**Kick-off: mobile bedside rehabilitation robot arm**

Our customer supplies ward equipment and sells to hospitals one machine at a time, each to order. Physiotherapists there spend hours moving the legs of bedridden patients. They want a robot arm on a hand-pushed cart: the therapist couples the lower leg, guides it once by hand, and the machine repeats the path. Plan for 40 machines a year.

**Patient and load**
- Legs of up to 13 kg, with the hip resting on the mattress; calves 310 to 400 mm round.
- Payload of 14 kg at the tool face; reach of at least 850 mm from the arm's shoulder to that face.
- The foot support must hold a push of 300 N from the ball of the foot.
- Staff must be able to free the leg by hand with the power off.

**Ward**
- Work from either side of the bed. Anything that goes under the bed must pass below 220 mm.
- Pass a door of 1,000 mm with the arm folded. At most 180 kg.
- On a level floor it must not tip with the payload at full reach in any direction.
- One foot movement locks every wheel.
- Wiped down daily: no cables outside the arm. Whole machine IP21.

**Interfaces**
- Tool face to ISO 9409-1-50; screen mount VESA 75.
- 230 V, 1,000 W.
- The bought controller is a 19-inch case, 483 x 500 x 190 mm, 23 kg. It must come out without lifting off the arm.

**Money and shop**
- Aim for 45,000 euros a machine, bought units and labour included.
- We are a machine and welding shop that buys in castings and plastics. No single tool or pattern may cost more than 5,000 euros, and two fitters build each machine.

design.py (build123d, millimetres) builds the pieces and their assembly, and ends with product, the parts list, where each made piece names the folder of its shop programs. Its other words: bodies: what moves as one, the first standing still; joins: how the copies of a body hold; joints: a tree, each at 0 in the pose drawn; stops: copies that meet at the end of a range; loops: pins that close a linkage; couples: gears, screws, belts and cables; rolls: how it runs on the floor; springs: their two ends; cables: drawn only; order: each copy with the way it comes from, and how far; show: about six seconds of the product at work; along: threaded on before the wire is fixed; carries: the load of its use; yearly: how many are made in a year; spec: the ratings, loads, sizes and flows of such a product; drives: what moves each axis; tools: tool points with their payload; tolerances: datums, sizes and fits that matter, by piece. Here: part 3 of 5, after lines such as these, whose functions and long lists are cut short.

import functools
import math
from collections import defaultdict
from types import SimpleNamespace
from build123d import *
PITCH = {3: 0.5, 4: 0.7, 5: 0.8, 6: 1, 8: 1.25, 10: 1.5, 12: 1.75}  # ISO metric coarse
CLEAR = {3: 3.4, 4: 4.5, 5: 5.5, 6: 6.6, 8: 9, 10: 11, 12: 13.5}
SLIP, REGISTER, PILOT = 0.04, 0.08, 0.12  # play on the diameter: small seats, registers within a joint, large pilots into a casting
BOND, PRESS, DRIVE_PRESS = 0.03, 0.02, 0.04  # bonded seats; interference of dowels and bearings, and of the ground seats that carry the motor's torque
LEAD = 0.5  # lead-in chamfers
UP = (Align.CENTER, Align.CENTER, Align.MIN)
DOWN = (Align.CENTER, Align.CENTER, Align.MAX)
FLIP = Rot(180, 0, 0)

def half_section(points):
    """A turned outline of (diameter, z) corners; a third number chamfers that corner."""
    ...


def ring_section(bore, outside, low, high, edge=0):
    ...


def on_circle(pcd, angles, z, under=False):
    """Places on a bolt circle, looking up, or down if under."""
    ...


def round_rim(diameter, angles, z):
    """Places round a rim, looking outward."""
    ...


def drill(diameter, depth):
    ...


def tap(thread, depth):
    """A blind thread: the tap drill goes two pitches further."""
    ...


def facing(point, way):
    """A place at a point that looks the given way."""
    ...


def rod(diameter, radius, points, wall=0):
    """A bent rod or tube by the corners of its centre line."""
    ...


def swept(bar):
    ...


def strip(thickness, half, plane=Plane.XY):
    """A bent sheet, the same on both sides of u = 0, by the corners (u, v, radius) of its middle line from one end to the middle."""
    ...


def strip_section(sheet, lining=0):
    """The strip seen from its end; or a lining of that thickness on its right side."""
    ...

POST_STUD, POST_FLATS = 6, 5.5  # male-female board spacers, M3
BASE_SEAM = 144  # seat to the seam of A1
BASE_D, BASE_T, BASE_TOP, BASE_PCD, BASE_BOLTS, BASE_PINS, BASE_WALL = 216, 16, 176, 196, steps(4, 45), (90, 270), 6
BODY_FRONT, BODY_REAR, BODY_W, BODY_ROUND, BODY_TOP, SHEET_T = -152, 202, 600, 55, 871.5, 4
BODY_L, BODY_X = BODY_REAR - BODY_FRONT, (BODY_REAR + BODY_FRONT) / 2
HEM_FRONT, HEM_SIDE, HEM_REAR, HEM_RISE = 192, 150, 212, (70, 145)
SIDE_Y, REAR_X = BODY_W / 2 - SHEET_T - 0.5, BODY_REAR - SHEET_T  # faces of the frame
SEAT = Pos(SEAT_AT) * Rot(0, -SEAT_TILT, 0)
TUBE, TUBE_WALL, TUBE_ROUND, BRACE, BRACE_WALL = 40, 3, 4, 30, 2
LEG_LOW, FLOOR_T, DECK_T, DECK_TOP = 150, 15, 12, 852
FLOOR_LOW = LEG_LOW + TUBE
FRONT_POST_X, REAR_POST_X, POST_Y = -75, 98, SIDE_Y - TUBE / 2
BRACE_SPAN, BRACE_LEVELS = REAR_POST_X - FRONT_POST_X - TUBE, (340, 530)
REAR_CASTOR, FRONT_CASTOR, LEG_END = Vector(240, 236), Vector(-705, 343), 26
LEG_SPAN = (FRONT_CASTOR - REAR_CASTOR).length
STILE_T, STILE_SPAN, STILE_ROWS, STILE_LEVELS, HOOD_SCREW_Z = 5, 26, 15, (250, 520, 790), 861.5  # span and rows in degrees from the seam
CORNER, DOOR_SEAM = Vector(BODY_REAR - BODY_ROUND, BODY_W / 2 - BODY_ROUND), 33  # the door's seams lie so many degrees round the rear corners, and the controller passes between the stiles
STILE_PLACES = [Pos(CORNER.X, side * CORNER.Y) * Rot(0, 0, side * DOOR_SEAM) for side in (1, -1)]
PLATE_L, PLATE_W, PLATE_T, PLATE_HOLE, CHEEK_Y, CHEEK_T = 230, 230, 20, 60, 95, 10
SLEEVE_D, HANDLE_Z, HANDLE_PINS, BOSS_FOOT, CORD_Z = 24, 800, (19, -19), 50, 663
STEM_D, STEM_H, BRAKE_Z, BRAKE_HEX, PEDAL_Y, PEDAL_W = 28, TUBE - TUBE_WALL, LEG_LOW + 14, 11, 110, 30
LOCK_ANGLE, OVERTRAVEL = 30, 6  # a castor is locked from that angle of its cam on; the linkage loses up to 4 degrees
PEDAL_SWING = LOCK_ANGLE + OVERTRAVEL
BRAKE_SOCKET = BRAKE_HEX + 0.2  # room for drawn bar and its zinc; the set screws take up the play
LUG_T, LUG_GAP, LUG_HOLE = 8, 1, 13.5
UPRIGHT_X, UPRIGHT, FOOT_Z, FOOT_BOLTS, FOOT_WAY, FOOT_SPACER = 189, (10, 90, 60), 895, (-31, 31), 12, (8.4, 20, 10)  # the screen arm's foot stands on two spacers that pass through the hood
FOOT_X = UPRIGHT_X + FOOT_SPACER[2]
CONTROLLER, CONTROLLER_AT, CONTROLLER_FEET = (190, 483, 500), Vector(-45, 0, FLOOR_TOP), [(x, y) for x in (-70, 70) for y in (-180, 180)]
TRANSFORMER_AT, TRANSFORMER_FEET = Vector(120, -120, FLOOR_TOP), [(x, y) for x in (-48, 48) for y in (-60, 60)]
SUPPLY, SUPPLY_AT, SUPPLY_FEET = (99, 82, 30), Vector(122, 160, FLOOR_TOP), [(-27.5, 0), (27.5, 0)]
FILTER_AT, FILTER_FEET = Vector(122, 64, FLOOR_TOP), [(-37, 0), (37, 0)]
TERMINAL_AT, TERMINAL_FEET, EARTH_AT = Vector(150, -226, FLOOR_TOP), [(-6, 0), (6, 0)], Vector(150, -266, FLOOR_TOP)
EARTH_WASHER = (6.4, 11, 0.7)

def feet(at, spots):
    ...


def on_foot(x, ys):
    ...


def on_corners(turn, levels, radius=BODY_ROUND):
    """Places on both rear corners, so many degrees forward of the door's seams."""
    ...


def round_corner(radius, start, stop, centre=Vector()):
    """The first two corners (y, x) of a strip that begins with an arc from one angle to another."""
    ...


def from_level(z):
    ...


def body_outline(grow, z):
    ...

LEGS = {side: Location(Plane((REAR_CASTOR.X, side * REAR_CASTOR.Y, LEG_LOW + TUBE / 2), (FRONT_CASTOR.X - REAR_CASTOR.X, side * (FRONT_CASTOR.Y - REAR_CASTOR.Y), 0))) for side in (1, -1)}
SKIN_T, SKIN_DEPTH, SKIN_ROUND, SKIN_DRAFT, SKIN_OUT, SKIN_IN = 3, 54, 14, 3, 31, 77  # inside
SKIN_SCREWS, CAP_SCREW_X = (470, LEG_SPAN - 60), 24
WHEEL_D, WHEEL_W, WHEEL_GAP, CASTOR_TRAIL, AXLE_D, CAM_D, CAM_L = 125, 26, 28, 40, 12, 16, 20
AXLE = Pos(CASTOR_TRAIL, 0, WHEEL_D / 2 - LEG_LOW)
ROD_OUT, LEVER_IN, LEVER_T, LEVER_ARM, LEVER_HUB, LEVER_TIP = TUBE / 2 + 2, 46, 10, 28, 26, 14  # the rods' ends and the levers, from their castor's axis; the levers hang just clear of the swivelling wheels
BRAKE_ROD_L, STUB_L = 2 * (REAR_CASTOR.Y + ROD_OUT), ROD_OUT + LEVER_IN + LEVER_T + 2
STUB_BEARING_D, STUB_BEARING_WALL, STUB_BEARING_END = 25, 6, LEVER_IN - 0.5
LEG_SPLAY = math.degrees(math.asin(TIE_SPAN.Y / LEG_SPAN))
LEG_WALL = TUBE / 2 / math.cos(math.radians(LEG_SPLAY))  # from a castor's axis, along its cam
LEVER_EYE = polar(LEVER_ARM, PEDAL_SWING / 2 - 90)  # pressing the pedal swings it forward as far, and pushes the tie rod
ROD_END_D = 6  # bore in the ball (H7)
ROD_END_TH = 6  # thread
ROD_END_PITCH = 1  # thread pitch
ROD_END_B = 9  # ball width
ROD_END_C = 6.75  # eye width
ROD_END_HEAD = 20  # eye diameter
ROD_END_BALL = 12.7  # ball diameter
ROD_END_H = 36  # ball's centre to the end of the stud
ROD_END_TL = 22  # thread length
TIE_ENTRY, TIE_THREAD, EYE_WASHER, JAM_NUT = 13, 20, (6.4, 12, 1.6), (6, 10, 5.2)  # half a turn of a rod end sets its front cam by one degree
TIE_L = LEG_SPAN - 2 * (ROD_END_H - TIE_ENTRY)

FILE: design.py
@functools.cache
def make_castor_cam():
    with BuildPart() as cam:
        with BuildSketch():
            Circle(CAM_D / 2)
            RegularPolygon(BRAKE_HEX / 2 + 0.05, 6, major_radius=False, mode=Mode.SUBTRACT)
        extrude(amount=CAM_L / 2, both=True)
    return cam.part


@functools.cache
def make_castor_body():
    with BuildPart() as body:
        with BuildSketch(Plane.XZ):
            with Locations((CASTOR_TRAIL, AXLE.position.Z)):
                Circle(WHEEL_D / 2 - 5)
            Polygon((-25, -10), (-20, -80), (CASTOR_TRAIL + 30, -39), (22, -10), align=None)
        extrude(amount=WHEEL_GAP / 2 - 0.5, both=True)
        revolve(half_section([(0, -24), (54, -24, 1), (54, -6, 4), (0, -6)]), Axis.Z)
        with Locations(AXLE):
            Cylinder(AXLE_D / 2 + 0.05, WHEEL_GAP, rotation=(90, 0, 0), mode=Mode.SUBTRACT)
        drill(18.1, 41)
    return body.part


@functools.cache
def make_castor_wheels():
    face, rim = WHEEL_GAP / 2 + WHEEL_W, WHEEL_D - 24
    with BuildPart() as wheel:
        revolve(half_section([(0, 0), (AXLE_D, 0), (AXLE_D, WHEEL_GAP / 2), (WHEEL_D, WHEEL_GAP / 2), (WHEEL_D, face - 2), (rim + 3, face - 2), (rim + 3, face - 5), (rim, face - 5), (rim, face, 2), (0, face)]), Axis.Z)
        fillet([edge for edge in wheel.edges().filter_by(GeomType.CIRCLE) if edge.radius > WHEEL_D / 2 - 1], 6)
        mirror(about=Plane.XY)
    return wheel.part


@functools.cache
def make_brake_rod():
    with BuildPart() as bar:
        with BuildSketch():
            RegularPolygon(BRAKE_HEX / 2, 6, major_radius=False)
        extrude(amount=BRAKE_ROD_L / 2, both=True)
        with Locations(Pos(0, 0, BRAKE_ROD_L / 2), FLIP * Pos(0, 0, BRAKE_ROD_L / 2)):
            tap(6, 13)
    return bar.part


@functools.cache
def make_cam_stub():
    with BuildPart() as stub:
        with BuildSketch():
            RegularPolygon(BRAKE_HEX / 2, 6, major_radius=False)
        extrude(amount=-STUB_L)
        tap(6, 13)
    return stub.part


@functools.cache
def make_stub_bearing():
    """Welded to the leg's inner wall: it carries the cam stub next to its lever."""
    with BuildPart() as bush:
        revolve(ring_section(STUB_BEARING_D - 2 * STUB_BEARING_WALL, STUB_BEARING_D, 0, STUB_BEARING_END), Axis.Z)
        split(bisect_by=Plane(Pos(0, 0, LEG_WALL) * Rot(0, -LEG_SPLAY, 0)))
    return bush.part


@functools.cache
def make_brake_lever():
    with BuildPart() as lever:
        with BuildSketch():
            Circle(LEVER_HUB / 2)
            with Locations(LEVER_EYE / 2):
                SlotCenterToCenter(LEVER_ARM, LEVER_TIP, rotation=PEDAL_SWING / 2 - 90)
            RegularPolygon(BRAKE_SOCKET / 2, 6, major_radius=False, mode=Mode.SUBTRACT)
            with Locations(LEVER_EYE):
                Circle(ROD_END_TH / 2, mode=Mode.SUBTRACT)
        extrude(amount=LEVER_T / 2, both=True)
        with Locations(facing((0, LEVER_HUB / 2, 0), (0, 1, 0))):
            drill(5, LEVER_HUB / 2)
    return lever.part


@functools.cache
def make_tie_rod():
    """Straight from eye to eye, of the brake rod's hexagon bar."""
    with BuildPart() as bar:
        with BuildSketch():
            RegularPolygon(BRAKE_HEX / 2, 6, major_radius=False)
        extrude(amount=TIE_L / 2, both=True)
        with Locations(Pos(0, 0, TIE_L / 2), FLIP * Pos(0, 0, TIE_L / 2)):
            tap(ROD_END_TH, TIE_THREAD)
    return bar.part


# Rod end M6 to ISO 12240-4, series K: about its ball, whose bore runs along y; the stud points down
@functools.cache
def make_rod_end_body():
    with BuildPart() as body:
        with Locations(Location((0, 0, 0), (90, 0, 0))):
            Cylinder(ROD_END_HEAD / 2, ROD_END_C)
        fillet(body.edges().filter_by(GeomType.CIRCLE), ROD_END_C * 0.15)
        with BuildSketch(Plane.XZ):  # half of the neck and stud, turned about z
            with BuildLine():
                Polyline((0, -ROD_END_BALL / 4 - ROD_END_HEAD / 4), (ROD_END_TH * 0.58, -ROD_END_BALL / 4 - ROD_END_HEAD / 4), (ROD_END_TH * 0.56, -ROD_END_HEAD / 2 - ROD_END_PITCH), (ROD_END_TH / 2, ROD_END_TL - ROD_END_H), (ROD_END_TH / 2, ROD_END_PITCH - ROD_END_H), (ROD_END_TH / 2 - ROD_END_PITCH * 0.7, -ROD_END_H), (0, -ROD_END_H), close=True)
            make_face()
        revolve(axis=Axis.Z)
        with Locations(Location((0, ROD_END_C / 2, 0), (90, 0, 0)), Location((0, -ROD_END_C / 2, 0), (90, 0, 0))):
            Cylinder(ROD_END_BALL * 0.35 + ROD_END_HEAD * 0.15, ROD_END_C * 0.1, mode=Mode.SUBTRACT)  # the race lies a little below the eye's faces
        Sphere(ROD_END_BALL / 2 + 0.03, mode=Mode.SUBTRACT)
    return body.part


@functools.cache
def make_rod_end_ball():
    with BuildPart() as ball:
        Sphere(ROD_END_BALL / 2)
        Box(ROD_END_BALL, ROD_END_B, ROD_END_BALL, mode=Mode.INTERSECT)
        with Locations(Location((0, 0, 0), (90, 0, 0))):
            Cylinder(ROD_END_D / 2, ROD_END_B, mode=Mode.SUBTRACT)
    return ball.part

@functools.cache
def make_nut(thread, flats, height):
    with BuildPart() as nut:
        with BuildSketch():
            RegularPolygon(flats / 2, 6, major_radius=False)
            Circle(thread / 2, mode=Mode.SUBTRACT)
        extrude(amount=height)
    return nut.part


@functools.cache
def make_pedal():
    """About the brake rod. Its hump rests under the floor plate; pressed down, its nose does."""
    room, swing, nose = FLOOR_LOW - BRAKE_Z, math.radians(PEDAL_SWING), 40
    height = (room - 5 - nose * math.sin(swing)) / math.cos(swing)
    with BuildPart() as pedal:
        with BuildSketch() as outline:
            Polygon((-nose, height - 4), (-12, -14), (20, -14), (118, -4), (118, 8), (62, 8), (42, room), (20, room), (-nose, height + 4), align=None)
            with Locations((-nose, height)):
                Circle(5)
            fillet([corner for corner in outline.vertices() if corner.X > -nose and (Vector(corner) - Vector(5 - nose, height)).length > 0.1], 5.5)
            RegularPolygon(BRAKE_SOCKET / 2, 6, major_radius=False, mode=Mode.SUBTRACT)
        extrude(amount=PEDAL_W / 2, both=True)
        with Locations(facing((0, -14, 0), (0, -1, 0))):
            drill(6, 14)
    return pedal.part


# Covers
COVER_SEAM, SHEET_HOLE, SHEET_ROUND = 2, 5.2, BODY_ROUND - SHEET_T / 2  # half the seam in degrees; the holes let the ABS grow on the steel
LOWER_COVER = strip(SHEET_T, [*round_corner(SHEET_ROUND, DOOR_SEAM + COVER_SEAM, 90, CORNER), ((BODY_W - SHEET_T) / 2, BODY_FRONT + SHEET_T / 2, SHEET_ROUND)], from_level(BODY_TOP))
FAN, FAN_T, FAN_HOLES, FAN_AT, INLET_AT = 92, 25, 82.5, (120, 720), (120, 300)
SWITCH_AT, SWITCH_HOLE, SLOT_W, SLOT_PITCH = (-160, 560), (22, 28.5), 5, 10
HOOD_WALL, HOOD_DRAFT, HOOD_ROUND, HOOD_SLOPE, HOOD_HOLE = 3, 5, 47, 106, BASE_D + 4  # the arm's flange passes the opening
RIM_LOW, RIM_TOP, RIM_ROUND, RIM_STEP, RIM_PLAY, RIM_DRAFT = 855, 874, 6, 6, 1.5, 3  # the rim's inner round rests on the lower cover's edge
DOOR = strip(SHEET_T, round_corner(SHEET_ROUND, DOOR_SEAM - COVER_SEAM, 0, CORNER), from_level(RIM_LOW - 1))
RIM_FACE = BODY_ROUND + RIM_PLAY + HOOD_WALL - (HOOD_SCREW_Z - 3.8 - RIM_LOW) * math.tan(math.radians(RIM_DRAFT))  # where its screws' heads bear
HOOD_TOP = Pos(85, 0, 1036) * Rot(0, 17, 0)  # the inside of the rear slope
HOOD_REAR = Pos(BODY_REAR + HOOD_WALL - RIM_STEP + RIM_PLAY, 0, RIM_LOW) * Rot(0, 90 - HOOD_DRAFT, 0)  # the outside of the rear face; x runs down it
STOP_Y = -205  # near the corner, where the screen's arm at the end of its swing leaves room for the fingers
STOP_PLACE, PANEL_PLACE = HOOD_REAR * Pos(-94, STOP_Y), HOOD_TOP * Pos(32, 0, HOOD_WALL)
PANEL, PANEL_SCREWS = (124, 190, 12), [(x, y) for x in (-44, 32) for y in (-75, 75)]
COLLAR_TOP, COLLAR_LOW, COLLAR_BORE, COLLAR_D, COLLAR_SKIRT, COLLAR_WALL = BASE_SEAM - 1, 30, BASE_TOP + 1, 204, HOOD_HOLE + 4, 5
COLLAR_ROUND, COLLAR_BLEND, COLLAR_SUNK = 6, 22, 0.8  # its top edge; its blend into the hood, which runs out so far under the skin
COLLAR_SPIGOT, SPIGOT_LOW, COLLAR_BED = HOOD_HOLE - 0.2, 40, 0.6  # a spigot is glued in the hood's opening, and silicone fills the bed under the blend
COLLAR_SEAL, COLLAR_GROOVE, COLLAR_SEAL_Z = (175, 3), (180.8, 4), COLLAR_TOP - COLLAR_WALL  # an O-ring in the collar's bore seals on the arm's base: bore and cord, its groove's diameter and width


def on_rear(at, du=0, dv=0, x=BODY_REAR):
    return facing((x, at[0] + du, at[1] + dv), (1, 0, 0))


FAN_SCREWS = [(du * FAN_HOLES / 2, dv * FAN_HOLES / 2) for du in (1, -1) for dv in (1, -1)]


@functools.cache
def make_lower_cover():
    flat = BODY_FRONT + BODY_ROUND + 2
    with BuildPart() as cover_:
        extrude(strip_section(LOWER_COVER), amount=BODY_TOP - HEM_SIDE)
        with BuildSketch(Plane.XZ):
            Polygon((BODY_FRONT - 1, HEM_SIDE - 1), (flat + 14, HEM_SIDE - 1), (flat, HEM_FRONT), (BODY_FRONT - 1, HEM_FRONT), align=None)
            Polygon((HEM_RISE[0], HEM_SIDE - 1), (BODY_REAR + 1, HEM_SIDE - 1), (BODY_REAR + 1, HEM_REAR), (HEM_RISE[1], HEM_REAR), align=None)
        extrude(amount=BODY_W, both=True, mode=Mode.SUBTRACT)
        for side in (1, -1):
            with Locations(facing((REAR_POST_X, side * BODY_W / 2, HANDLE_Z), (0, side, 0))):
                drill(BOSS_FOOT + 1.5, SHEET_T)
        with Locations(facing((REAR_POST_X, -BODY_W / 2, CORD_Z), (0, -1, 0))):
            drill(16, SHEET_T)
        with Locations(on_corners(STILE_ROWS, (*STILE_LEVELS, HOOD_SCREW_Z))):
            drill(SHEET_HOLE, SHEET_T + 1)
    return cover_.part


@functools.cache
def make_service_door():
    """Six screws free it, and all the electrics come out behind it, with the arm, hood and handle in place. It carries the fan and the mains switch, on leads with plugs."""
    with BuildPart() as door:
        extrude(strip_section(DOOR), amount=DOOR.plane.origin.Z - HEM_REAR)
        with BuildSketch(Plane.YZ.offset(BODY_REAR)):
            with Locations(FAN_AT), Locations(FAN_SCREWS):
                Circle(CLEAR[4] / 2)
            with Locations(FAN_AT, INLET_AT, (-INLET_AT[0], INLET_AT[1])), GridLocations(0, SLOT_PITCH, 1, 8):
                SlotOverall(FAN_HOLES - 14, SLOT_W)
            with Locations(SWITCH_AT):
                Rectangle(*SWITCH_HOLE)
        extrude(amount=-SHEET_T, mode=Mode.SUBTRACT)
        with Locations(on_corners(-STILE_ROWS, STILE_LEVELS)):
            drill(SHEET_HOLE, SHEET_T + 1)
    return door.part


@functools.cache
def hood_dome(wall):
    grow = wall - RIM_STEP
    with BuildPart() as dome:
        with BuildSketch(Plane.XY.offset(RIM_LOW)):
            with Locations((BODY_X, 0)):
                Rectangle(BODY_L + 2 * grow + 3, BODY_W + 2 * grow + 3)
        extrude(amount=260, taper=HOOD_DRAFT)
        split(bisect_by=Plane(SEAT * Pos(0, 0, HOOD_SLOPE + wall)), keep=Keep.BOTTOM)
        split(bisect_by=Plane(HOOD_TOP * Pos(0, 0, wall)), keep=Keep.BOTTOM)
        fillet(dome.edges() - dome.edges().group_by(Axis.Z)[0], HOOD_ROUND + wall)
    return dome.part


@functools.cache
def hood_shape(wall):
    """The forming tool of the hood, grown by a wall."""
    with BuildPart() as rim:
        extrude(body_outline(RIM_PLAY + wall, RIM_LOW), amount=RIM_TOP + wall - RIM_LOW, taper=RIM_DRAFT)
        fillet(rim.edges().group_by(Axis.Z)[-1], RIM_ROUND - 1 + wall)
        add(hood_dome(wall))
    return rim.part


@functools.cache
def make_hood():
    with BuildPart() as hood:
        add(hood_shape(HOOD_WALL))
        add(hood_shape(0), mode=Mode.SUBTRACT)
        with Locations(SEAT * Pos(0, 0, BASE_SEAM)):
            drill(HOOD_HOLE, BASE_SEAM - COLLAR_LOW)
        with Locations(STOP_PLACE):
            drill(22.3, 2 * HOOD_WALL)
        with Locations(PANEL_PLACE):
            drill(14, 2 * HOOD_WALL)
            with Locations(PANEL_SCREWS):
                drill(CLEAR[4], 2 * HOOD_WALL)
        with Locations(on_foot(FOOT_X, FOOT_BOLTS)):
            drill(FOOT_SPACER[1] + 2, FOOT_SPACER[2])
        with Locations(on_foot(FOOT_X, [0])):
            drill(FOOT_WAY, FOOT_SPACER[2])
        with Locations(on_corners(STILE_ROWS, [HOOD_SCREW_Z], RIM_FACE + 1)):
            drill(SHEET_HOLE, 2 * HOOD_WALL)
    return hood.part


@functools.cache
def make_collar():
    """One ring that blends into the hood all round. It overhangs the hood's front and would lock the forming tool, so it is a piece of its own"""
    knee = HOOD_SLOPE - 16
    with BuildPart() as collar:
        with BuildSketch(Plane.XZ):
            with BuildLine():
                flare = TangentArc((COLLAR_SKIRT / 2, knee), (COLLAR_D / 2, COLLAR_TOP), tangent=(0, 1))
                Polyline(flare @ 1, (0, COLLAR_TOP), (0, COLLAR_LOW), (COLLAR_SKIRT / 2, COLLAR_LOW), flare @ 0)
            make_face()
        revolve(axis=Axis.Z)
        fillet(collar.edges().group_by(Axis.Z)[-1], COLLAR_ROUND)
        add(SEAT.inverse() * hood_dome(HOOD_WALL - COLLAR_SUNK))
        fillet(collar.edges(Select.NEW), COLLAR_BLEND)
        add(SEAT.inverse() * hood_dome(HOOD_WALL + COLLAR_BED), mode=Mode.SUBTRACT)
        revolve(half_section([(0, SPIGOT_LOW), (COLLAR_SPIGOT, SPIGOT_LOW, LEAD), (COLLAR_SPIGOT, HOOD_SLOPE + HOOD_WALL + 2 * COLLAR_BED), (0, HOOD_SLOPE + HOOD_WALL + 2 * COLLAR_BED)]), Axis.Z)
        room = COLLAR_SKIRT - 2 * COLLAR_WALL
        revolve(half_section([(0, COLLAR_TOP), (COLLAR_BORE, COLLAR_TOP), (COLLAR_BORE, COLLAR_TOP - 2 * COLLAR_WALL), (COLLAR_D - 2 * COLLAR_WALL, COLLAR_TOP - 2 * COLLAR_WALL), (room, HOOD_SLOPE), (room, 0), (0, 0)]), Axis.Z, mode=Mode.SUBTRACT)
        with Locations((0, 0, COLLAR_SEAL_Z)):
            Cylinder(COLLAR_GROOVE[0] / 2, COLLAR_GROOVE[1], mode=Mode.SUBTRACT)
    return collar.part


@functools.cache
def make_o_ring(bore, cord):
    with BuildPart() as ring:
        Torus((bore + cord) / 2, cord / 2)
    return ring.part


# Handle
HANDLE_Y, HANDLE_D, HANDLE_END, BOSS_D, ROSE_D, BOSS_FACE, BOSS_SEAT, HANDLE_BOLT = 338, 32, 10, 46, 56, 366, 358, 12.5  # the tube ends so far above its bolt
ROSE_FACE, TONGUE_W, TONGUE_H, GROOVE_H = BODY_W / 2 + 9, 20, 3, 3.3
HANDLE_CORNERS = [(REAR_POST_X, HANDLE_Y, HANDLE_Z + HANDLE_END), (REAR_POST_X, HANDLE_Y, 975), (222, 315, 1125), (72, 262, 1290)]
HANDLE = rod(HANDLE_D, 56, HANDLE_CORNERS + [(x, -y, z) for x, y, z in reversed(HANDLE_CORNERS)], wall=2.5)
HOOK_Y = -HANDLE_Y + 6
HOOK = rod(10, 20, [(REAR_POST_X + BOSS_D / 2, HOOK_Y, HANDLE_Z), (156, HOOK_Y, HANDLE_Z), (157, HOOK_Y, 908), (192, HOOK_Y, 931)])


@functools.cache
def make_handle():
    with BuildPart() as handle:
        swept(HANDLE)
    return handle.part


def beside_tongue():
    with BuildSketch(Plane.XY.offset(ROSE_FACE)) as shoulders, GridLocations(0, TONGUE_W + BOSS_D / 2, 1, 2):
        RectangleRounded(ROSE_D + 14, BOSS_D / 2, 7)
    return shoulders.sketch


@functools.cache
def make_handle_rose():
    """Along z from the cart's middle; +x is up. Its foot goes through the cover and stands on the post, pinned twice; its upright tongue clocks the handle."""
    cover_, top = BODY_W / 2, ROSE_FACE + TONGUE_H
    with BuildPart() as rose:
        revolve(half_section([(HANDLE_BOLT, SIDE_Y), (BOSS_FOOT, SIDE_Y, 0.3), (BOSS_FOOT, cover_), (ROSE_D, cover_), (ROSE_D, ROSE_FACE, 3), (BOSS_D, ROSE_FACE), (BOSS_D, top, LEAD), (HANDLE_BOLT, top)]), Axis.Z)
        extrude(beside_tongue(), amount=TONGUE_H, mode=Mode.SUBTRACT)
        with Locations([Pos(rise, 0, SIDE_Y) * FLIP for rise in HANDLE_PINS]):
            drill(8 - PRESS, 10)
    return rose.part


def boss_groove():
    with BuildSketch(Plane.XY.offset(ROSE_FACE)) as groove:
        RectangleRounded(BOSS_D + 16, TONGUE_W + PILOT, 7)
    return groove.sketch


@functools.cache
def make_handle_boss():
    """Welded to the tube. It slides down the rose's tongue, and its bolt clamps boss and rose to the post."""
    with BuildPart() as boss:
        revolve(half_section([(HANDLE_BOLT, ROSE_FACE), (BOSS_D, ROSE_FACE, LEAD), (BOSS_D, BOSS_FACE, 2), (25, BOSS_FACE, LEAD), (25, BOSS_SEAT), (HANDLE_BOLT, BOSS_SEAT)]), Axis.Z)
        extrude(boss_groove(), amount=GROOVE_H, mode=Mode.SUBTRACT)
        with Locations(round_rim(BOSS_D, [0], HANDLE_Y)):
            drill(HANDLE_D + 0.2, BOSS_D / 2 - HANDLE_END)
            drill(4.5, BOSS_D / 2)  # vent for welding
    return boss.part


@functools.cache
def make_cord_hook():
    with BuildPart() as hook:
        swept(HOOK)
    return hook.part


CONTROLLER_SOCKETS = {"arm": (20, 0), "mains": (55, -150), "stop": (20, -205), "screen": (55, 120), "panel": (55, 60)}
SOCKET_H = 22


@functools.cache
def make_controller():
    length, width, height = CONTROLLER
    with BuildPart() as case:
        Box(length, width, height, align=UP)
        with Locations([Pos(x, y, height) for x, y in CONTROLLER_SOCKETS.values()]):
            Cylinder(11, SOCKET_H, align=UP)
        with Locations([Pos(length / 2, y, z) for y in (-130, 130) for z in range(290, 450, 16)]):
            Box(4, 160, 7, mode=Mode.SUBTRACT)
        with Locations([Pos(x, y) * FLIP for x, y in CONTROLLER_FEET]):
            drill(6, 12)
    return case.part


TRANSFORMER_H, TRANSFORMER_TERMINALS = 150, {"primary": (20, 40), "earth": (20, -35), "controller": (-20, -30), "supply": (-20, 40)}


@functools.cache
def make_transformer():
    with BuildPart() as transformer:
        Box(116, 150, 3, align=UP)
        Box(64, 150, TRANSFORMER_H - 14, align=UP)
        with Locations((0, 0, 68)):
            Box(112, 96, 72)
        fillet(transformer.edges().filter_by(Axis.Z).filter_by(lambda edge: abs(edge.length - 72) < 1 and abs(edge.center().X) > 50), 16)
        Box(56, 110, TRANSFORMER_H, align=UP)
        with Locations([(x, y, 3) for x, y in TRANSFORMER_FEET]):
            drill(7, 3)
    return transformer.part


@functools.cache
def make_power_supply():
    with BuildPart() as supply:
        Box(*SUPPLY, align=UP)
        with Locations((0, 0, SUPPLY[2])), GridLocations(8, 0, 8, 1):
            Box(4, 44, 2, mode=Mode.SUBTRACT)
        with Locations([Pos(x, y) * FLIP for x, y in SUPPLY_FEET]):
            drill(3, 6)
    return supply.part


FILTER_H = 30


@functools.cache
def make_mains_filter():
    with BuildPart() as can:
        Box(60, 44, FILTER_H, align=UP)
        Box(86, 16, 1, align=UP)
        with Locations([(x, y, 1) for x, y in FILTER_FEET]):
            drill(CLEAR[4], 1)
    return can.part


TERMINAL_H = 16


@functools.cache
def make_terminal_strip():
    with BuildPart() as block:
        Box(34, 20, 6, align=UP)
        with GridLocations(12, 0, 3, 1):
            Box(6, 20, TERMINAL_H, align=UP)
        with Locations([(x, y, 6) for x, y in TERMINAL_FEET]):
            drill(3.2, 6)
    return block.part


@functools.cache
def make_earth_lug():
    with BuildPart() as lug:
        with BuildSketch():
            Circle(6)
            Rectangle(18, 4, align=(Align.MIN, Align.CENTER))
            Circle(3.2, mode=Mode.SUBTRACT)
        extrude(amount=1)
        with Locations((14, 0, 0)):
            Box(8, 4, 4, align=UP)
    return lug.part


@functools.cache
def make_fan():
    with BuildPart() as fan:
        with BuildSketch():
            RectangleRounded(FAN, FAN, 5)
            Circle(FAN / 2 - 2, mode=Mode.SUBTRACT)
            Circle(17)
            with PolarLocations(FAN / 4 + 4, 7):
                Rectangle(FAN / 2 - 10, 1.5, rotation=12)
            with Locations(FAN_SCREWS):
                Circle(CLEAR[4] / 2, mode=Mode.SUBTRACT)
        extrude(amount=-FAN_T)
    return fan.part


SWITCH_DEPTH = 26


@functools.cache
def make_mains_switch():
    across, high = SWITCH_HOLE
    with BuildPart() as switch:
        Box(across + 3, high + 2.5, 2, align=UP)
        Box(across - 4, high - 6, 8, rotation=(12, 0, 0))
        Box(across - 0.2, high - 0.2, SWITCH_DEPTH, align=DOWN)
        with Locations((0, 0, -SHEET_T - 0.05)):
            Box(8, high + 1, 2, align=DOWN)  # catches
    return switch.part


STOP_DEPTH, STOP_NECK, STOP_PITCH, STOP_NUT, STOP_BLOCK = 47, 20, 1.5, (22, 29, 6), (38, 20)
STOP_COLLAR, STOP_STROKE, STOP_H = 7, 4, 21  # a low button


@functools.cache
def make_stop_body():
    with BuildPart() as body:
        revolve(half_section([(0, -STOP_NECK), (22, -STOP_NECK, 1), (22, 0), (46, 0), (46, 2, 0.5), (34, 2), (30, STOP_COLLAR), (0, STOP_COLLAR)]), Axis.Z)
    return body.part


@functools.cache
def make_stop_contacts():
    with BuildPart() as block, Locations((0, 0, -STOP_NECK)):
        Box(*STOP_BLOCK, STOP_DEPTH - STOP_NECK, align=DOWN)
    return block.part


@functools.cache
def make_stop_head():
    with BuildPart() as head:
        revolve(half_section([(0, STOP_COLLAR), (24, STOP_COLLAR), (24, STOP_COLLAR + STOP_STROKE), (40, STOP_H - 9), (40, STOP_H - 3, 2), (24, STOP_H - 1), (0, STOP_H)]), Axis.Z)
    return head.part


PANEL_WINDOW, PANEL_WINDOW_X, PANEL_KEY, PANEL_KEYS = (66, 160, 1.5), 14, (22, 30, 2), [(-38, y) for y in (-60, -20, 20, 60)]
GASKET_W, GASKET_T, GASKET_GROOVE, GASKET_CLEAR = 5, 3, 2, 5  # the panel's gasket lies in a groove of its back, so far outside its screws


def panel_window(play=0):
    with BuildSketch(Plane.XY.offset(PANEL[2])) as window, Locations((PANEL_WINDOW_X, 0)):
        RectangleRounded(PANEL_WINDOW[0] + play, PANEL_WINDOW[1] + play, 5)
    return window.sketch


def panel_groove():
    (front, near), (rear, far) = min(PANEL_SCREWS), max(PANEL_SCREWS)
    with BuildSketch() as groove, Locations(((front + rear) / 2, 0)):
        for reach, mode in ((GASKET_CLEAR + GASKET_W, Mode.ADD), (GASKET_CLEAR, Mode.SUBTRACT)):
            RectangleRounded(rear - front + 2 * reach, far - near + 2 * reach, reach, mode=mode)
    return groove.sketch


@functools.cache
def make_panel_case():
    with BuildPart() as case:
        with BuildSketch():
            RectangleRounded(*PANEL[:2], 16)
        extrude(amount=PANEL[2])
        fillet(case.edges().group_by(Axis.Z)[-1], 6)
        extrude(panel_window(0.4), amount=-PANEL_WINDOW[2], mode=Mode.SUBTRACT)
        extrude(panel_groove(), amount=GASKET_GROOVE, mode=Mode.SUBTRACT)
        Cylinder(6.5, 12, align=DOWN)
        with Locations([Pos(spot) * FLIP for spot in PANEL_SCREWS]):
            drill(4, 8)
    return case.part


@functools.cache
def make_panel_gasket():
    with BuildPart() as gasket:
        extrude(panel_groove(), amount=-GASKET_T)
    return gasket.part


@functools.cache
def make_panel_glass():
    with BuildPart() as glass:
        extrude(panel_window(), amount=-PANEL_WINDOW[2])
    return glass.part


@functools.cache
def make_panel_key():
    with BuildPart() as key:
        with BuildSketch():
            RectangleRounded(*PANEL_KEY[:2], 6)
        extrude(amount=PANEL_KEY[2])
        chamfer(key.edges().group_by(Axis.Z)[-1], 1)
    return key.part


@functools.cache
def make_cord_grip():
    with BuildPart() as bush:
        revolve(half_section([(8, -9), (15, -9), (17, -TUBE_WALL - 0.05), (15.9, -TUBE_WALL - 0.05), (15.9, 0), (20, 0), (20, 6, 1), (8, 6)]), Axis.Z)
    return bush.part


@functools.cache
def make_grommet():
    wall = BODY_W / 2 - SIDE_Y + TUBE_WALL
    with BuildPart() as grommet:
        revolve(half_section([(8.5, -wall - 2), (18, -wall - 2, 0.5), (18, -wall), (16, -wall), (16, 0), (20, 0), (20, 2), (11, 6), (8.5, 6)]), Axis.Z)
    return grommet.part


PLUG_D, PLUG_L = 37, 62


@functools.cache
def make_mains_plug():
    with BuildPart() as plug:
        revolve(half_section([(0, 0), (12, 0), (15, 20), (PLUG_D, 40), (PLUG_D, PLUG_L, 1), (0, PLUG_L)]), Axis.Z)
        with Locations((0, 0, PLUG_L)), GridLocations(0, 19, 1, 2):
            Cylinder(4.8 / 2, 19, align=UP)
    return plug.part


# The screen's arm, bought. It swings about the middle of the hood's rear face to either side, and is parked folded down behind the far corner. A link lies along its own x, its hinges along z.
SWING_X, SCREEN_ARM_Z, SHOULDER_OUT, LOWER_LINK, UPPER_LINK, PARKED_DROOP, PARKED_SWIVEL = 228, 954, 10, 290, 250, 20, 10
FOOT_PLATE, FOOT_TOP, HUB_D, HUB_H, SWING_PIN = (6, 88, 30), 903, 38, 17, (22, 14)
BAR_H, BAR_DEPTH, BAR_ROUND, FORK_GAP, WIRE_GAP, KNUCKLE, KNUCKLE_H, VESA_REACH, VESA, VESA_T = 48, 30, 3, 20, 10, 58, 34, 44, 75, 4
SCREEN, SCREEN_BLOCK, SCREEN_FRAME, BEZEL = (296, 202, 46), (130, 110, 8), 10, 3
GLASS, GLASS_ROOM, TAPE = (SCREEN[0] - 2 * BEZEL, SCREEN[1] - 2 * BEZEL - 10, 2), 1.2, (8, 1)  # the pane lies on a frame of foam tape


def tongue(x, fold):
    """Thins a link to a tongue with two pivots, which a fork folds round toward the given side."""
    cheek = (BAR_DEPTH - FORK_GAP) / 2
    with Locations([Pos(x, 0, side * (FORK_GAP + cheek) / 2) for side in (1, -1)]):
        Cylinder(BAR_H / 2 + 0.4, cheek, mode=Mode.SUBTRACT)
        Box(16, BAR_H, cheek, mode=Mode.SUBTRACT)
        with Locations((0, fold * BAR_H / 2)):
            Box(BAR_H + 2, BAR_H, cheek, mode=Mode.SUBTRACT)
    with Locations((x, 0)):
        Cylinder(5, BAR_DEPTH - 4)
        Cylinder(BAR_H / 2 - 3, WIRE_GAP, mode=Mode.SUBTRACT)
        Box(BAR_H - 10, BAR_H, WIRE_GAP, mode=Mode.SUBTRACT)


def fork(x):
    with Locations((x, 0)):
        Cylinder(0.75 * BAR_H, FORK_GAP + 0.1, mode=Mode.SUBTRACT)
        Cylinder(5.05, BAR_DEPTH - 3.6, mode=Mode.SUBTRACT)


@functools.cache
def make_screen_link(length):
    """The lower link is forked at both ends, the upper one has two tongues."""
    with BuildPart() as link:
        with BuildSketch():
            with Locations((length / 2, 0)):
                SlotCenterToCenter(length, BAR_H)
        extrude(amount=BAR_DEPTH / 2, both=True)
        fillet(link.edges().filter_by(Plane.XY), BAR_ROUND)
        for x, fold in ((0, -1), (length, 1)):
            if length == LOWER_LINK:
                fork(x)
            else:
                tongue(x, fold)
        Box(length, BAR_H - 10, WIRE_GAP, align=(Align.MIN, Align.CENTER, Align.CENTER), mode=Mode.SUBTRACT)
    return link.part


@functools.cache
def make_screen_foot():
    """A wall plate, and a lug with the hollow pin on which the arm swings."""
    thick, wide, high = FOOT_PLATE
    with BuildPart() as foot:
        with BuildSketch(Plane.YZ.offset(FOOT_X)), Locations((0, FOOT_Z)):
            RectangleRounded(wide, high, 10)
        extrude(amount=thick)
        with BuildSketch(Plane.XY.offset(FOOT_Z - high / 2)), Locations((SWING_X, 0)):
            Circle(HUB_D / 2)
            Rectangle(SWING_X - FOOT_X, HUB_D, align=(Align.MAX, Align.CENTER))
        extrude(amount=FOOT_TOP - FOOT_Z + high / 2)
        with Locations((SWING_X, 0, FOOT_TOP)):
            Cylinder(SWING_PIN[0] / 2 - 0.05, SWING_PIN[1], align=UP)
        with Locations((SWING_X, 0, FOOT_TOP + SWING_PIN[1])):
            drill(FOOT_WAY + 4, FOOT_TOP + SWING_PIN[1] - FOOT_Z + FOOT_WAY / 2 + 1)
        with Locations(on_foot(SWING_X, [0])):
            drill(FOOT_WAY, SWING_X - FOOT_X)
        with Locations(on_foot(FOOT_X + thick, FOOT_BOLTS)):
            drill(CLEAR[8], thick)
    return foot.part


@functools.cache
def make_screen_turret():
    """About the lower link's pivot."""
    low = FOOT_TOP - SCREEN_ARM_Z
    with BuildPart() as turret:
        with BuildSketch():
            Circle(BAR_H / 2 - 2)
            Polygon((-SHOULDER_OUT - 16, low + HUB_H), (16 - SHOULDER_OUT, low + HUB_H), (18, -8), (-21, 0), align=None)
        extrude(amount=FORK_GAP / 2, both=True)
        Cylinder(5, BAR_DEPTH - 4)
        Cylinder(BAR_H / 2 + 4, WIRE_GAP, mode=Mode.SUBTRACT)
        with Locations(facing((-SHOULDER_OUT, low, 0), (0, -1, 0))):
            Cylinder(HUB_D / 2, HUB_H, align=DOWN)
            drill(SWING_PIN[0], SWING_PIN[1] + 0.5)
            drill(WIRE_GAP - 1, -low)
    return turret.part


@functools.cache
def make_screen_knuckle():
    with BuildPart() as knuckle:
        with BuildSketch():
            Circle(BAR_H / 2)
            taper = [(0, BAR_H / 2), (KNUCKLE / 3, BAR_H / 2), (0.7 * KNUCKLE, KNUCKLE_H / 2), (KNUCKLE, KNUCKLE_H / 2)]
            Polygon(*[(x, -y) for x, y in taper], *reversed(taper), align=None)
        extrude(amount=BAR_DEPTH / 2, both=True)
        with Locations(Pos(KNUCKLE, 0) * Rot(90, 0, 0)):
            Cylinder(BAR_DEPTH / 2, KNUCKLE_H)
            Cylinder(BAR_DEPTH / 2 + 2.5, KNUCKLE_H / 2 + 0.1, mode=Mode.SUBTRACT)
            Cylinder(4.05, KNUCKLE_H - 3, mode=Mode.SUBTRACT)
        fork(0)
        Box(KNUCKLE, WIRE_GAP, WIRE_GAP, align=(Align.MIN, Align.CENTER, Align.CENTER), mode=Mode.SUBTRACT)
    return knuckle.part


@functools.cache
def make_screen_mount():
    """About its swivel: a round head on a plate with VESA 75 holes."""
    with BuildPart() as mount:
        with Locations(Rot(90, 0, 0)):
            Cylinder(8, KNUCKLE_H / 2)
            Cylinder(4, KNUCKLE_H - 4)
            Box(VESA_REACH, 16, KNUCKLE_H / 2, align=(Align.MIN, Align.CENTER, Align.CENTER))
        with BuildSketch(Plane.YZ.offset(VESA_REACH)):
            Circle(VESA / 2 + 6)
        extrude(amount=-8, taper=20)
        with BuildSketch(Plane.YZ.offset(VESA_REACH)):
            RectangleRounded(VESA + 17, VESA + 17, 10)
            with GridLocations(VESA, VESA, 2, 2):
                Circle(CLEAR[4] / 2, mode=Mode.SUBTRACT)
        extrude(amount=VESA_T)
        with Locations(facing((-10, 0, 0), (-1, 0, 0))):
            drill(8, VESA_REACH + VESA_T + 10)
    return mount.part


def glass_outline(grown=0):
    with BuildSketch(Plane.XY.offset(SCREEN[2])) as outline, Locations((0, 5)):
        RectangleRounded(GLASS[0] + 2 * grown, GLASS[1] + 2 * grown, max(8 + grown, 1))
    return outline.sketch


@functools.cache
def make_screen_case():
    with BuildPart() as case:
        with BuildSketch(Plane.XY.offset(SCREEN_BLOCK[2])):
            RectangleRounded(*SCREEN[:2], 6)
        extrude(amount=SCREEN[2] - SCREEN_BLOCK[2])
        chamfer(case.edges().group_by(Axis.Z)[0], 5)
        with BuildSketch():
            RectangleRounded(*SCREEN_BLOCK[:2], 6)
        extrude(amount=SCREEN_BLOCK[2])
        with BuildSketch(Plane.XY.offset(SCREEN[2] - SCREEN_FRAME)):  # the seam of the front frame
            RectangleRounded(*SCREEN[:2], 6)
            RectangleRounded(SCREEN[0] - 2, SCREEN[1] - 2, 5, mode=Mode.SUBTRACT)
        extrude(amount=-0.8, mode=Mode.SUBTRACT)
        with Locations([(x - SCREEN[0] / 2, 6 - SCREEN[1] / 2, SCREEN[2]) for x in (56, 64)]):  # status lights
            drill(3, 0.6)
        extrude(glass_outline(GLASS_ROOM), amount=-GLASS[2] - TAPE[1], mode=Mode.SUBTRACT)
        with GridLocations(VESA, VESA, 2, 2), Locations(FLIP):
            drill(4, 8)
    return case.part


@functools.cache
def make_screen_glass():
    with BuildPart() as glass:
        extrude(glass_outline(), amount=-GLASS[2])
    return glass.part


@functools.cache
def make_screen_gasket():
    with BuildPart() as gasket:
        extrude(Pos(0, 0, -GLASS[2]) * (glass_outline() - glass_outline(-TAPE[0])), amount=-TAPE[1])
    return gasket.part


# ---------------------------------------------------------------- Where every copy stands, what it moves with, and how it goes in
AT, BODIES, PIECES = defaultdict(list), defaultdict(list), {}
JOINS, JOINTS, LOOPS, COUPLES, DRIVES, STOPS, ORDER = [], [], [], [], [], [], []
WORLD = Pos()


def xyz(point):
    return [round(value, 4) for value in Vector(point)]


def at(place, *point):
    return xyz((place * Pos(*point)).position)


def way(place, *direction):
    return [round(value, 6) for value in ((place * Pos(*direction)).position - place.position).normalized()]


def made(name, material, finish, **more):
    PIECES[name] = {"folder": name.lower().replace(" ", "_"), "material": material, "finish": finish, **more}
    return name


def bought(name, what, material=None, finish=None, grams=None, **more):
    PIECES[name] = {key: value for key, value in dict(bought=what, material=material, finish=finish, grams=grams, **more).items() if value}
    return name


def thread(male, d, start, stop, pitch=None):
    return {"male": male, "d": d, "pitch": pitch or PITCH[d], "from": list(start), "to": list(stop)}


def locked(d, length):
    """A screw of four diameters or less stretches too little to stay tight by itself; its lock is a dry patch."""
    return ", thread lock" * (length <= 4 * d)


def cap(d, length, lock=True):
    return bought(f"Cap screw M{d}x{length}{locked(d, length) * lock}", f"ISO4762 M{d}x{length}")


def sunk(d, length):
    return bought(f"Countersunk screw M{d}x{length}{locked(d, length)}", f"ISO10642 M{d}x{length}")


def button(d, length, lock=True):
    return bought(f"Button screw M{d}x{length}{locked(d, length) * lock}", f"ISO7380 M{d}x{length}")


def grub(d, length):
    return bought(f"Set screw M{d}x{length}", f"ISO4026 M{d}x{length}")


def inserts(d, length, host, body, frame, places):
    """Brass inserts, melted into a printed piece."""
    steps_ = []
    for place in places:
        copy = put(bought(f"Insert M{d}x{length}", f"INSERT M{d}x{length}"), body, frame * place)
        join("press", copy, host)  # set hot
        steps_.append(step(copy, frame * place, travel=length + 8))
    return steps_


def dowel(d, length):
    return bought(f"Dowel {d}x{length}", f"ISO2338 {d}x{length}")


def spacer(length):
    return bought(f"Spacer post {length}", f"brass board spacer M3, male and female, {length} long", "brass C360", "brass", 0.2 * length + 0.3,
                  threads=[thread(True, 3, (0, 0, 0), (0, 0, -POST_STUD)), thread(False, 3, (0, 0, length), (0, 0, length - 6))])


def put(name, body, *places):
    """Stands copies of a piece at places, on a body; gives their names."""
    copies = []
    for place in places:
        AT[name].append(place)
        copies.append(f"{name}-{len(AT[name])}")
    BODIES[body] += copies
    return copies


def step(copies, place=None, direction=(0, 0, 1), travel=30):
    """One step of the assembly: the copies come from that direction of a place."""
    return {"put": copies, "from": way(place, *direction), "travel": travel} if place else {"put": copies}


def group(name, steps_, place, direction=(0, 0, 1), travel=30):
    return [{"group": name, "steps": steps_}, step(["@" + name], place, direction, travel)]


def screwed(name, body, frame, places):
    """Screws at places of a frame; each comes along its own axis, parallel ones in one step."""
    runs = defaultdict(list)
    for place in places:
        runs[tuple(round(value, 4) + 0 for value in way(frame * place, 0, 0, 1))] += put(name, body, frame * place)
    length = float(name.split(",")[0].replace("x", " ").split()[-1])
    return [{"put": copies, "from": list(direction), "travel": length + 2} for direction, copies in runs.items()]


def join(kind, copies, other):
    JOINS.extend([copy, other[0], kind] for copy in copies)


def hinge(name, on, moves, place, **more):
    JOINTS.append({"name": name, "type": "hinge", "on": on, "moves": moves, "at": at(place, 0, 0, 0), "axis": way(place, 0, 0, 1), **more})


def close_loop(one, other, place):
    LOOPS.append({"between": [one, other], "at": at(place, 0, 0, 0), "axis": way(place, 0, 0, 1)})


ALU, TOUGH_ALU, STEEL, STAINLESS = "aluminium 6061-T6", "aluminium 7075-T6", "mild steel S235", "stainless steel 304"
WHITE, WHITE_PLASTIC, GREY, SATIN, BLACK = "#f4f2ec paint", "#f4f2ec plastic", "#8b8f90 paint", "aluminium", "black plastic"
LEG_GREY = "#c3c9ce"
UPWARD, DOWNWARD = (0, 0, 1), (0, 0, -1)

# The frame
BODIES["cart"] = []


def lay_frame():
    def steel(name, *places):
        return put(made(name, STEEL, "light grey paint"), "cart", *places)

    floor, deck, stile, legs = steel("Floor plate", WORLD), steel("Deck plate", WORLD), steel("Rear stile", *STILE_PLACES), steel("Leg", *LEGS.values())
    lugs = steel("Pedal lug", *[Pos(REAR_CASTOR.X, PEDAL_Y + side * (PEDAL_W / 2 + LUG_GAP + LUG_T / 2), BRAKE_Z) * Rot(90, 0, 0) for side in (1, -1)])
    front = steel("Front post", Pos(FRONT_POST_X, -POST_Y), Pos(FRONT_POST_X, POST_Y) * Rot(0, 0, 180))
    rear = steel("Rear post", Pos(REAR_POST_X, -POST_Y) * Rot(0, 0, 180), Pos(REAR_POST_X, POST_Y))
    cheeks, plate = steel("Cheek", Pos(0, CHEEK_Y), Pos(0, -CHEEK_Y)), steel("Arm plate", SEAT)
    upright = steel("Screen upright", WORLD)
    steps_ = [step(floor), step(legs + lugs, WORLD, DOWNWARD, 50), step(front + rear, WORLD, travel=50)]
    for k, side in enumerate((-1, 1)):  # MAG fillet welds
        sleeve = steel("Threaded sleeve", facing((REAR_POST_X, side * SIDE_Y, HANDLE_Z), (0, -side, 0)))
        braces = steel("Side brace", *[Pos((FRONT_POST_X + REAR_POST_X) / 2, side * POST_Y, z) * Rot(0, lean, 0) * Rot(0, 0, 0 if lean > 0 else 180) for z, lean in zip(BRACE_LEVELS, (45, -45))])
        join("weld", sleeve + braces, rear[k:])
        join("weld", braces, front[k:])
        bush = steel("Stub bearing", Location(Plane((FRONT_CASTOR.X, side * FRONT_CASTOR.Y, BRAKE_Z), (1, 0, 0), (0, -side, 0))))
        join("weld", bush, legs[1 - k:])  # set on a mandrel through both legs
        steps_ += [step(sleeve, WORLD, (0, side, 0), 60), step(braces, WORLD, (0, side, 0), 50), step(bush, WORLD, (0, -side, 0))]
    join("weld", legs + lugs + front + rear + stile, floor)
    join("weld", front + rear + stile + cheeks + upright, deck)
    join("weld", cheeks, plate)
    steps_ += [step(deck, WORLD), step(stile, WORLD, (1, 0, 0)), step(cheeks + upright, WORLD), step(plate, SEAT)]
    pins = put(dowel(8, 24), "cart", *[SEAT * place for place in on_circle(BASE_PCD, BASE_PINS, -12)])
    join("press", pins, plate)
    ORDER.extend(steps_ + [step(pins, SEAT)])
    for leg, place in zip(legs, LEGS.values()):
        for end_, sign in ((-LEG_END, -1), (LEG_SPAN + LEG_END, 1)):
            plug = put(bought("Tube plug", "square tube plug 40 x 40, wall 3", "HDPE", "dark grey plastic", 8), "cart", place * Pos(end_, 0, 0) * Rot(0, 90 * sign, 0))
            join("press", plug, [leg])
            ORDER.append(step(plug, place, (sign, 0, 0)))


CASTOR = f"twin-wheel castor 125 with polyurethane tyres, stem 28, central locking by hexagon 11 (8 N m, locked from {LOCK_ANGLE} to 40 degrees), 130 kg"
WHEELS = []

def lay_castors():
    def across(spot, y=0):
        """On the axis of a pair of castors' cams."""
        return Pos(spot.X, y, BRAKE_Z) * Rot(90, 0, 0)

    def end_washer(body, end_):
        ORDER.append(step(put(bought("Rod washer", "washer 6.4 x 24 x 2", STEEL, "zinc steel", 7), body, end_), end_))
        ORDER.extend(screwed(button(6, 12), body, end_, [Pos(0, 0, 2)]))

    def lever_place(spot, side):
        return across(spot, side * (spot.Y - LEVER_IN - LEVER_T / 2))

    def set_lever(body, place):
        ORDER.extend(screwed(grub(5, 8), body, place, [facing((0, BRAKE_HEX / 2 + 8, 0), (0, 1, 0))]))

    cams, hands, lever = [], (("far", 1), ("near", -1)), made("Brake lever", STEEL, "zinc steel")
    sold_as, stud = "rod end M6, male, right-hand, bore 6, 6 kN", thread(True, ROD_END_TH, (0, 0, -ROD_END_H), (0, 0, ROD_END_TL - ROD_END_H))
    rod_end, ball = bought("Rod end body", sold_as, STEEL, "zinc steel", 13.6, threads=[stud]), bought("Rod end ball", sold_as, "bearing steel 100Cr6", "chrome", 5.4)
    for end_, spot in (("rear", REAR_CASTOR), ("front", FRONT_CASTOR)):
        for hand, side in hands:
            place, name = Pos(spot.X, side * spot.Y, LEG_LOW), f"{end_} {hand}"
            stem = put(bought("Castor stem", CASTOR, STEEL, "zinc steel", 260, threads=[thread(False, 8, (0, 0, STEM_H), (0, 0, STEM_H - 11))]), "cart", place)
            body = put(bought("Castor body", CASTOR, "PA6", "#a9abab plastic", 480), f"{name} castor", place)
            wheels = put(bought("Castor wheels", CASTOR, "PA6", "#5f6264 plastic", 520), f"{name} wheels", place * AXLE * Rot(90, 0, 0))
            cam = put(bought("Castor cam", CASTOR, STEEL, "zinc steel", 15), "pedal" if end_ == "rear" else f"{hand} cam", across(spot, side * spot.Y))
            cams.append(stem + cam)
            hinge(f"{name} swivel", "cart", f"{name} castor", place)
            hinge(f"{name} wheel", f"{name} castor", f"{name} wheels", place * AXLE * Rot(-90, 0, 0))
            WHEELS.append([f"{name} wheel", wheels[0]])
            ORDER.extend([step(stem + body + wheels + cam, WORLD, DOWNWARD, 45)] + screwed(button(8, 12), "cart", place, [Pos(0, 0, TUBE)]))
    bar = put(made("Brake rod", "steel C45", "zinc steel"), "pedal", across(REAR_CASTOR))
    pedal, levers = put(made("Pedal", ALU, GREY), "pedal", across(REAR_CASTOR, PEDAL_Y)), put(lever, "pedal", *[lever_place(REAR_CASTOR, side) for _, side in hands])
    ORDER.extend([step(pedal + levers, WORLD, (1, 0, 0), 120), step(bar, WORLD, (0, 1, 0), BRAKE_ROD_L + 10)])
    ORDER.extend(screwed(grub(6, 8), "pedal", across(REAR_CASTOR, PEDAL_Y), [facing((0, -BRAKE_HEX / 2 - 8, 0), (0, -1, 0))]))
    hinge("foot brake", "cart", "pedal", across(REAR_CASTOR, PEDAL_Y) * FLIP, range=[0, PEDAL_SWING], holds_by=cams[0])
    STOPS.extend({"joint": "foot brake", "at": angle, "between": [pedal[0], "Floor plate-1"]} for angle in (0, PEDAL_SWING))
    for hand, side in hands:
        body, outward, inward = f"{hand} cam", FLIP if side > 0 else Pos(), (0, -side, 0)
        rear, front, stub = lever_place(REAR_CASTOR, side), lever_place(FRONT_CASTOR, side), across(FRONT_CASTOR, side * (FRONT_CASTOR.Y + ROD_OUT)) * outward
        set_lever("pedal", rear)
        end_washer("pedal", across(REAR_CASTOR, side * BRAKE_ROD_L / 2) * outward)
        ORDER.append(step(put(made("Cam stub", "steel C45", "zinc steel"), body, stub), stub, travel=STUB_L + 10))
        end_washer(body, stub)
        ORDER.append(step(put(lever, body, front), WORLD, inward))
        set_lever(body, front)
        faces = [facing((place * Pos(LEVER_EYE)).position + Vector(inward) * LEVER_T / 2, inward) for place in (rear, front)]
        eyes = [face * Pos(0, 0, EYE_WASHER[2] + ROD_END_B / 2) for face in faces]
        middle = Location(Plane((eyes[0].position + eyes[1].position) / 2, UPWARD, eyes[0].position - eyes[1].position))
        tie = [step(put(made("Tie rod", "steel C45", "zinc steel"), f"{hand} tie rod", middle))]
        for k, (on, face, eye, out) in enumerate(zip(("pedal", body), faces, eyes, (middle, middle * FLIP)), 1):
            ORDER.append(step(put(bought("Eye washer", "ISO7089 M6"), on, face), face))
            unit = put(rod_end, f"{hand} tie rod", out * Pos(0, 0, LEG_SPAN / 2)) + put(ball, on, eye * Rot(90, 0, 0))
            nut = put(bought("Jam nut M6", "ISO4032 M6"), f"{hand} tie rod", out * Pos(0, 0, TIE_L / 2))
            tie += group(f"{hand} rod end {k}", [step(unit), step(nut, out, DOWNWARD, 20)], out, travel=20)
        ORDER.extend(group(f"{hand} tie rod", tie, WORLD, inward, 20))
        for on, eye in zip(("pedal", body), eyes):
            ORDER.extend(screwed(cap(ROD_END_TH, 20), on, eye, [Pos(0, 0, ROD_END_B / 2)]))
        hinge(body, "cart", body, across(FRONT_CASTOR, side * FRONT_CASTOR.Y))
        hinge(f"{hand} tie rod", "pedal", f"{hand} tie rod", eyes[0])
        close_loop(f"{hand} tie rod", body, eyes[1])


def lay_electrics():
    def tapped(d, spots, depth):
        return [thread(False, d, (x, y, 0), (x, y, depth)) for x, y in spots]

    def fit(name, spot, travel=200):
        ORDER.append(step(put(name, "cart", Pos(spot)), WORLD, (1, 0, 0), travel))

    def set_down(name, places, rise=30, inward=0):
        """Goes in at the door, and down into its place."""
        ORDER.append({"put": put(name, "cart", *places), "path": [move for move in ([0, 0, rise], [0, inward, 0], [200, 0, 0]) if any(move)]})

    below = Pos(0, 0, -FLOOR_T) * FLIP
    fit(bought("Controller", "robot controller, 19 inch case, 230 V 900 W, 48 V drive supply, two-channel safety logic", "steel DC01", "dark grey paint", 23000, threads=tapped(6, CONTROLLER_FEET, 12)), CONTROLLER_AT, travel=400)
    ORDER.extend(screwed(cap(6, 25), "cart", WORLD, [place * below for place in feet(CONTROLLER_AT, CONTROLLER_FEET)]))
    fit(bought("Transformer", "medical isolating transformer 110/230 V to 230 V, 1000 VA, with inrush limiter and thermal fuse", STEEL, "dark grey paint", 10000), TRANSFORMER_AT)
    set_down(cap(6, 16), feet(TRANSFORMER_AT + Vector(0, 0, 3), TRANSFORMER_FEET), TRANSFORMER_H + 20)
    fit(bought("Power supply", "enclosed power supply 24 V, 50 W", "aluminium 5052-H32", SATIN, 230, threads=tapped(3, SUPPLY_FEET, 6)), SUPPLY_AT)
    ORDER.extend(screwed(cap(3, 20), "cart", WORLD, [place * below for place in feet(SUPPLY_AT, SUPPLY_FEET)]))
    fit(bought("Mains filter", "medical mains filter 250 V 6 A", "steel DC01", "zinc steel", 130), FILTER_AT)
    set_down(cap(4, 10), feet(FILTER_AT + Vector(0, 0, 1), FILTER_FEET), FILTER_H + 15)
    fit(bought("Terminal strip", "mains terminal block, L N PE, 450 V 24 A", "PA6", "white plastic", 12), TERMINAL_AT)
    set_down(cap(3, 12), feet(TERMINAL_AT + Vector(0, 0, 6), TERMINAL_FEET))
    earth = (bought("Earth lock washer", "serrated lock washer DIN 6798 A, M6", "spring steel", "zinc steel", 0.4), bought("Earth lug", "ring terminal M6 for 1.5 mm2", "copper", "tin", 2), bought("Earth screw M6x12", "ISO4762 M6x12"))
    for name, z in zip(earth, (0, EARTH_WASHER[2], EARTH_WASHER[2] + 1)):  # on a masked spot
        set_down(name, [Pos(EARTH_AT) * Pos(0, 0, z)], 40, 40)
    inlet = facing((REAR_POST_X, TUBE - SIDE_Y, CORD_Z), (0, 1, 0))
    grip = put(bought("Cord grip", "snap-in strain relief, cord clamp for a round cord of 8", "PA6", BLACK, 2), "cart", inlet)
    join("snap", grip, ["Rear post-1"])
    ORDER.append({"put": grip, "path": [[0, 100, 0], [200, 0, 0]]})


SCREEN_ARM = "spring-balanced monitor arm with wall foot, friction hinges and VESA 75 head, 3 kg"
TOUCHSCREEN = "medical panel computer, 12 inch touchscreen, 24 V 20 W, VESA 75"
SCREEN_TURRET = Location(Plane((SWING_X, SHOULDER_OUT, SCREEN_ARM_Z), (0, 1, 0), (1, 0, 0)))
SHOULDER = SCREEN_TURRET * Rot(0, 0, -PARKED_DROOP)
SCREEN_ELBOW = SHOULDER * Pos(LOWER_LINK, 0) * Rot(0, 0, PARKED_DROOP - 90)
SCREEN_WRIST = SCREEN_ELBOW * Pos(UPPER_LINK, 0) * Rot(0, 0, 90)
SCREEN_SWIVEL = SCREEN_WRIST * Pos(KNUCKLE, 0) * Rot(0, PARKED_SWIVEL, 0)
SCREEN_BACK = SCREEN_SWIVEL * Pos(VESA_REACH + VESA_T, 0) * Rot(0, 90, 0)
PLUG_PLACE = facing((520, 150, PLUG_D / 2 + 0.1), (0.6, 0.8, 0))


def lay_door():
    door = put(made("Service door", "ABS V0", WHITE_PLASTIC), "cart", WORLD)
    fan_place, switch_place = on_rear(FAN_AT, x=REAR_X) * Rot(0, 0, 90), Location(Plane((BODY_REAR, *SWITCH_AT), (0, 1, 0), (1, 0, 0)))
    fan = put(bought("Fan", "axial fan 92 x 92 x 25, 24 V 2 W, 80 m3/h", "PBT-GF30", BLACK, 95), "cart", fan_place)
    switch = put(bought("Mains switch", "rocker switch with overcurrent breaker (fuse), 2-pole, 6 A, 230 V, cut-out 28.5 x 22", "PA6", BLACK, 35), "cart", switch_place)
    join("snap", switch, door)
    fitted = [step(door), step(fan, WORLD, (-1, 0, 0))] + screwed(button(4, 35), "cart", WORLD, [on_rear(FAN_AT, *spot) for spot in FAN_SCREWS])
    nuts = put(bought("Lock nut M4", "ISO10511 M4"), "cart", *[on_rear(FAN_AT, *spot, x=REAR_X - FAN_T) * FLIP for spot in FAN_SCREWS])
    ORDER.extend(group("service door", fitted + [step(nuts, WORLD, (-1, 0, 0), 12), step(switch, WORLD, (1, 0, 0), 40)], WORLD, (1, 0, 0), 200))
    ORDER.extend(screwed(button(4, 10, lock=False), "cart", WORLD, on_corners(-STILE_ROWS, STILE_LEVELS)))  # thread lock would crack the ABS


def lay_covers():
    for hand, side in (("Far", 1), ("Near", -1)):
        shells = put(made(f"{hand} leg cover", "ABS", LEG_GREY + " plastic"), "cart", LEGS[side]) + put(made(f"{hand} corner cap", "PA12", LEG_GREY + " paint"), "cart", LEGS[side])
        ORDER.extend([step(shells, WORLD, travel=SKIN_DEPTH + 20)] + screwed(button(4, 10, lock=False), "cart", LEGS[side], [Pos(x, 0, TUBE / 2 + SKIN_T) for x in (CAP_SCREW_X, *SKIN_SCREWS)]))
    ORDER.extend([step(put(made("Lower cover", "ABS V0", WHITE_PLASTIC), "cart", WORLD), WORLD, travel=900)] + screwed(button(4, 10, lock=False), "cart", WORLD, on_corners(STILE_ROWS, STILE_LEVELS)))
    outlet = facing((REAR_POST_X, -BODY_W / 2, CORD_Z), (0, -1, 0))
    grommet = put(bought("Grommet", "rubber grommet for a hole of 16 and a cord of 8", "rubber", "black rubber", 2), "cart", outlet)
    join("snap", grommet, ["Rear post-1"])
    ORDER.append(step(grommet, outlet, travel=12))
    hood = put(made("Hood", "ABS V0", WHITE_PLASTIC), "cart", WORLD)
    stop = f"emergency stop 22, mushroom 40, {STOP_H} high, twist to release, 2 NC, 24 V"
    stop_button = put(bought("Stop button base", stop, "PA6", "#f2c500 plastic", 25), "cart", STOP_PLACE) + put(bought("Stop button head", stop, "PA6", "#d0231c plastic", 15), "cart", STOP_PLACE)
    stop_nut = put(bought("Stop button nut", "ring nut M22 x 1.5", "PA6", BLACK, 3, threads=[thread(False, 22, (0, 0, 0), (0, 0, STOP_NUT[2]), STOP_PITCH)]), "cart", STOP_PLACE * Pos(0, 0, -HOOD_WALL - STOP_NUT[2]))
    contacts = put(bought("Stop button contacts", stop, "PA6", BLACK, 20), "cart", STOP_PLACE)
    PIECES["Stop button base"]["threads"] = [thread(True, 22, (0, 0, 0), (0, 0, -STOP_NECK), STOP_PITCH)]
    console, keys = "operator panel 190 x 124 with a glass window, four membrane keys and a closed-cell EPDM gasket, 24 V 2 W", [PANEL_PLACE * Pos(*spot, PANEL[2]) for spot in PANEL_KEYS]
    panel = put(bought("Panel case", console, "ABS", "#2e3033 plastic", 200, threads=[thread(False, 4, (x, y, 0), (x, y, 8)) for x, y in PANEL_SCREWS]), "cart", PANEL_PLACE)
    panel += put(bought("Panel glass", console, "glass", "black glass", 40), "cart", PANEL_PLACE)
    panel += put(bought("Panel start key", console, "PC", "#5fae6a plastic", 2), "cart", keys[0]) + put(bought("Panel key", console, "PC", "#55585c plastic", 2), "cart", *keys[1:])
    panel += put(bought("Panel gasket", console, "foam", "black foam", 1), "cart", PANEL_PLACE * Pos(0, 0, GASKET_GROOVE))
    join("glue", panel[1:], panel[:1])  # as sold: pane, keys and gasket are bonded to the case
    fitted = [step(hood), step(stop_button, STOP_PLACE, travel=55), step(stop_nut, STOP_PLACE, DOWNWARD, 50), step(contacts, STOP_PLACE, DOWNWARD), step(panel, PANEL_PLACE, travel=20)]
    fitted += screwed(button(4, 10, lock=False), "cart", PANEL_PLACE, [Pos(*spot, -HOOD_WALL) * FLIP for spot in PANEL_SCREWS])
    ORDER.extend(group("hood", fitted, WORLD, travel=260))
    ORDER.append(step(put(bought("Hood washer", "NYLON M4"), "cart", *on_corners(STILE_ROWS, [HOOD_SCREW_Z])), WORLD, DOWNWARD, 15))  # slipped up under the rim
    ORDER.extend(screwed(button(4, 16, lock=False), "cart", WORLD, on_corners(STILE_ROWS, [HOOD_SCREW_Z], RIM_FACE)))
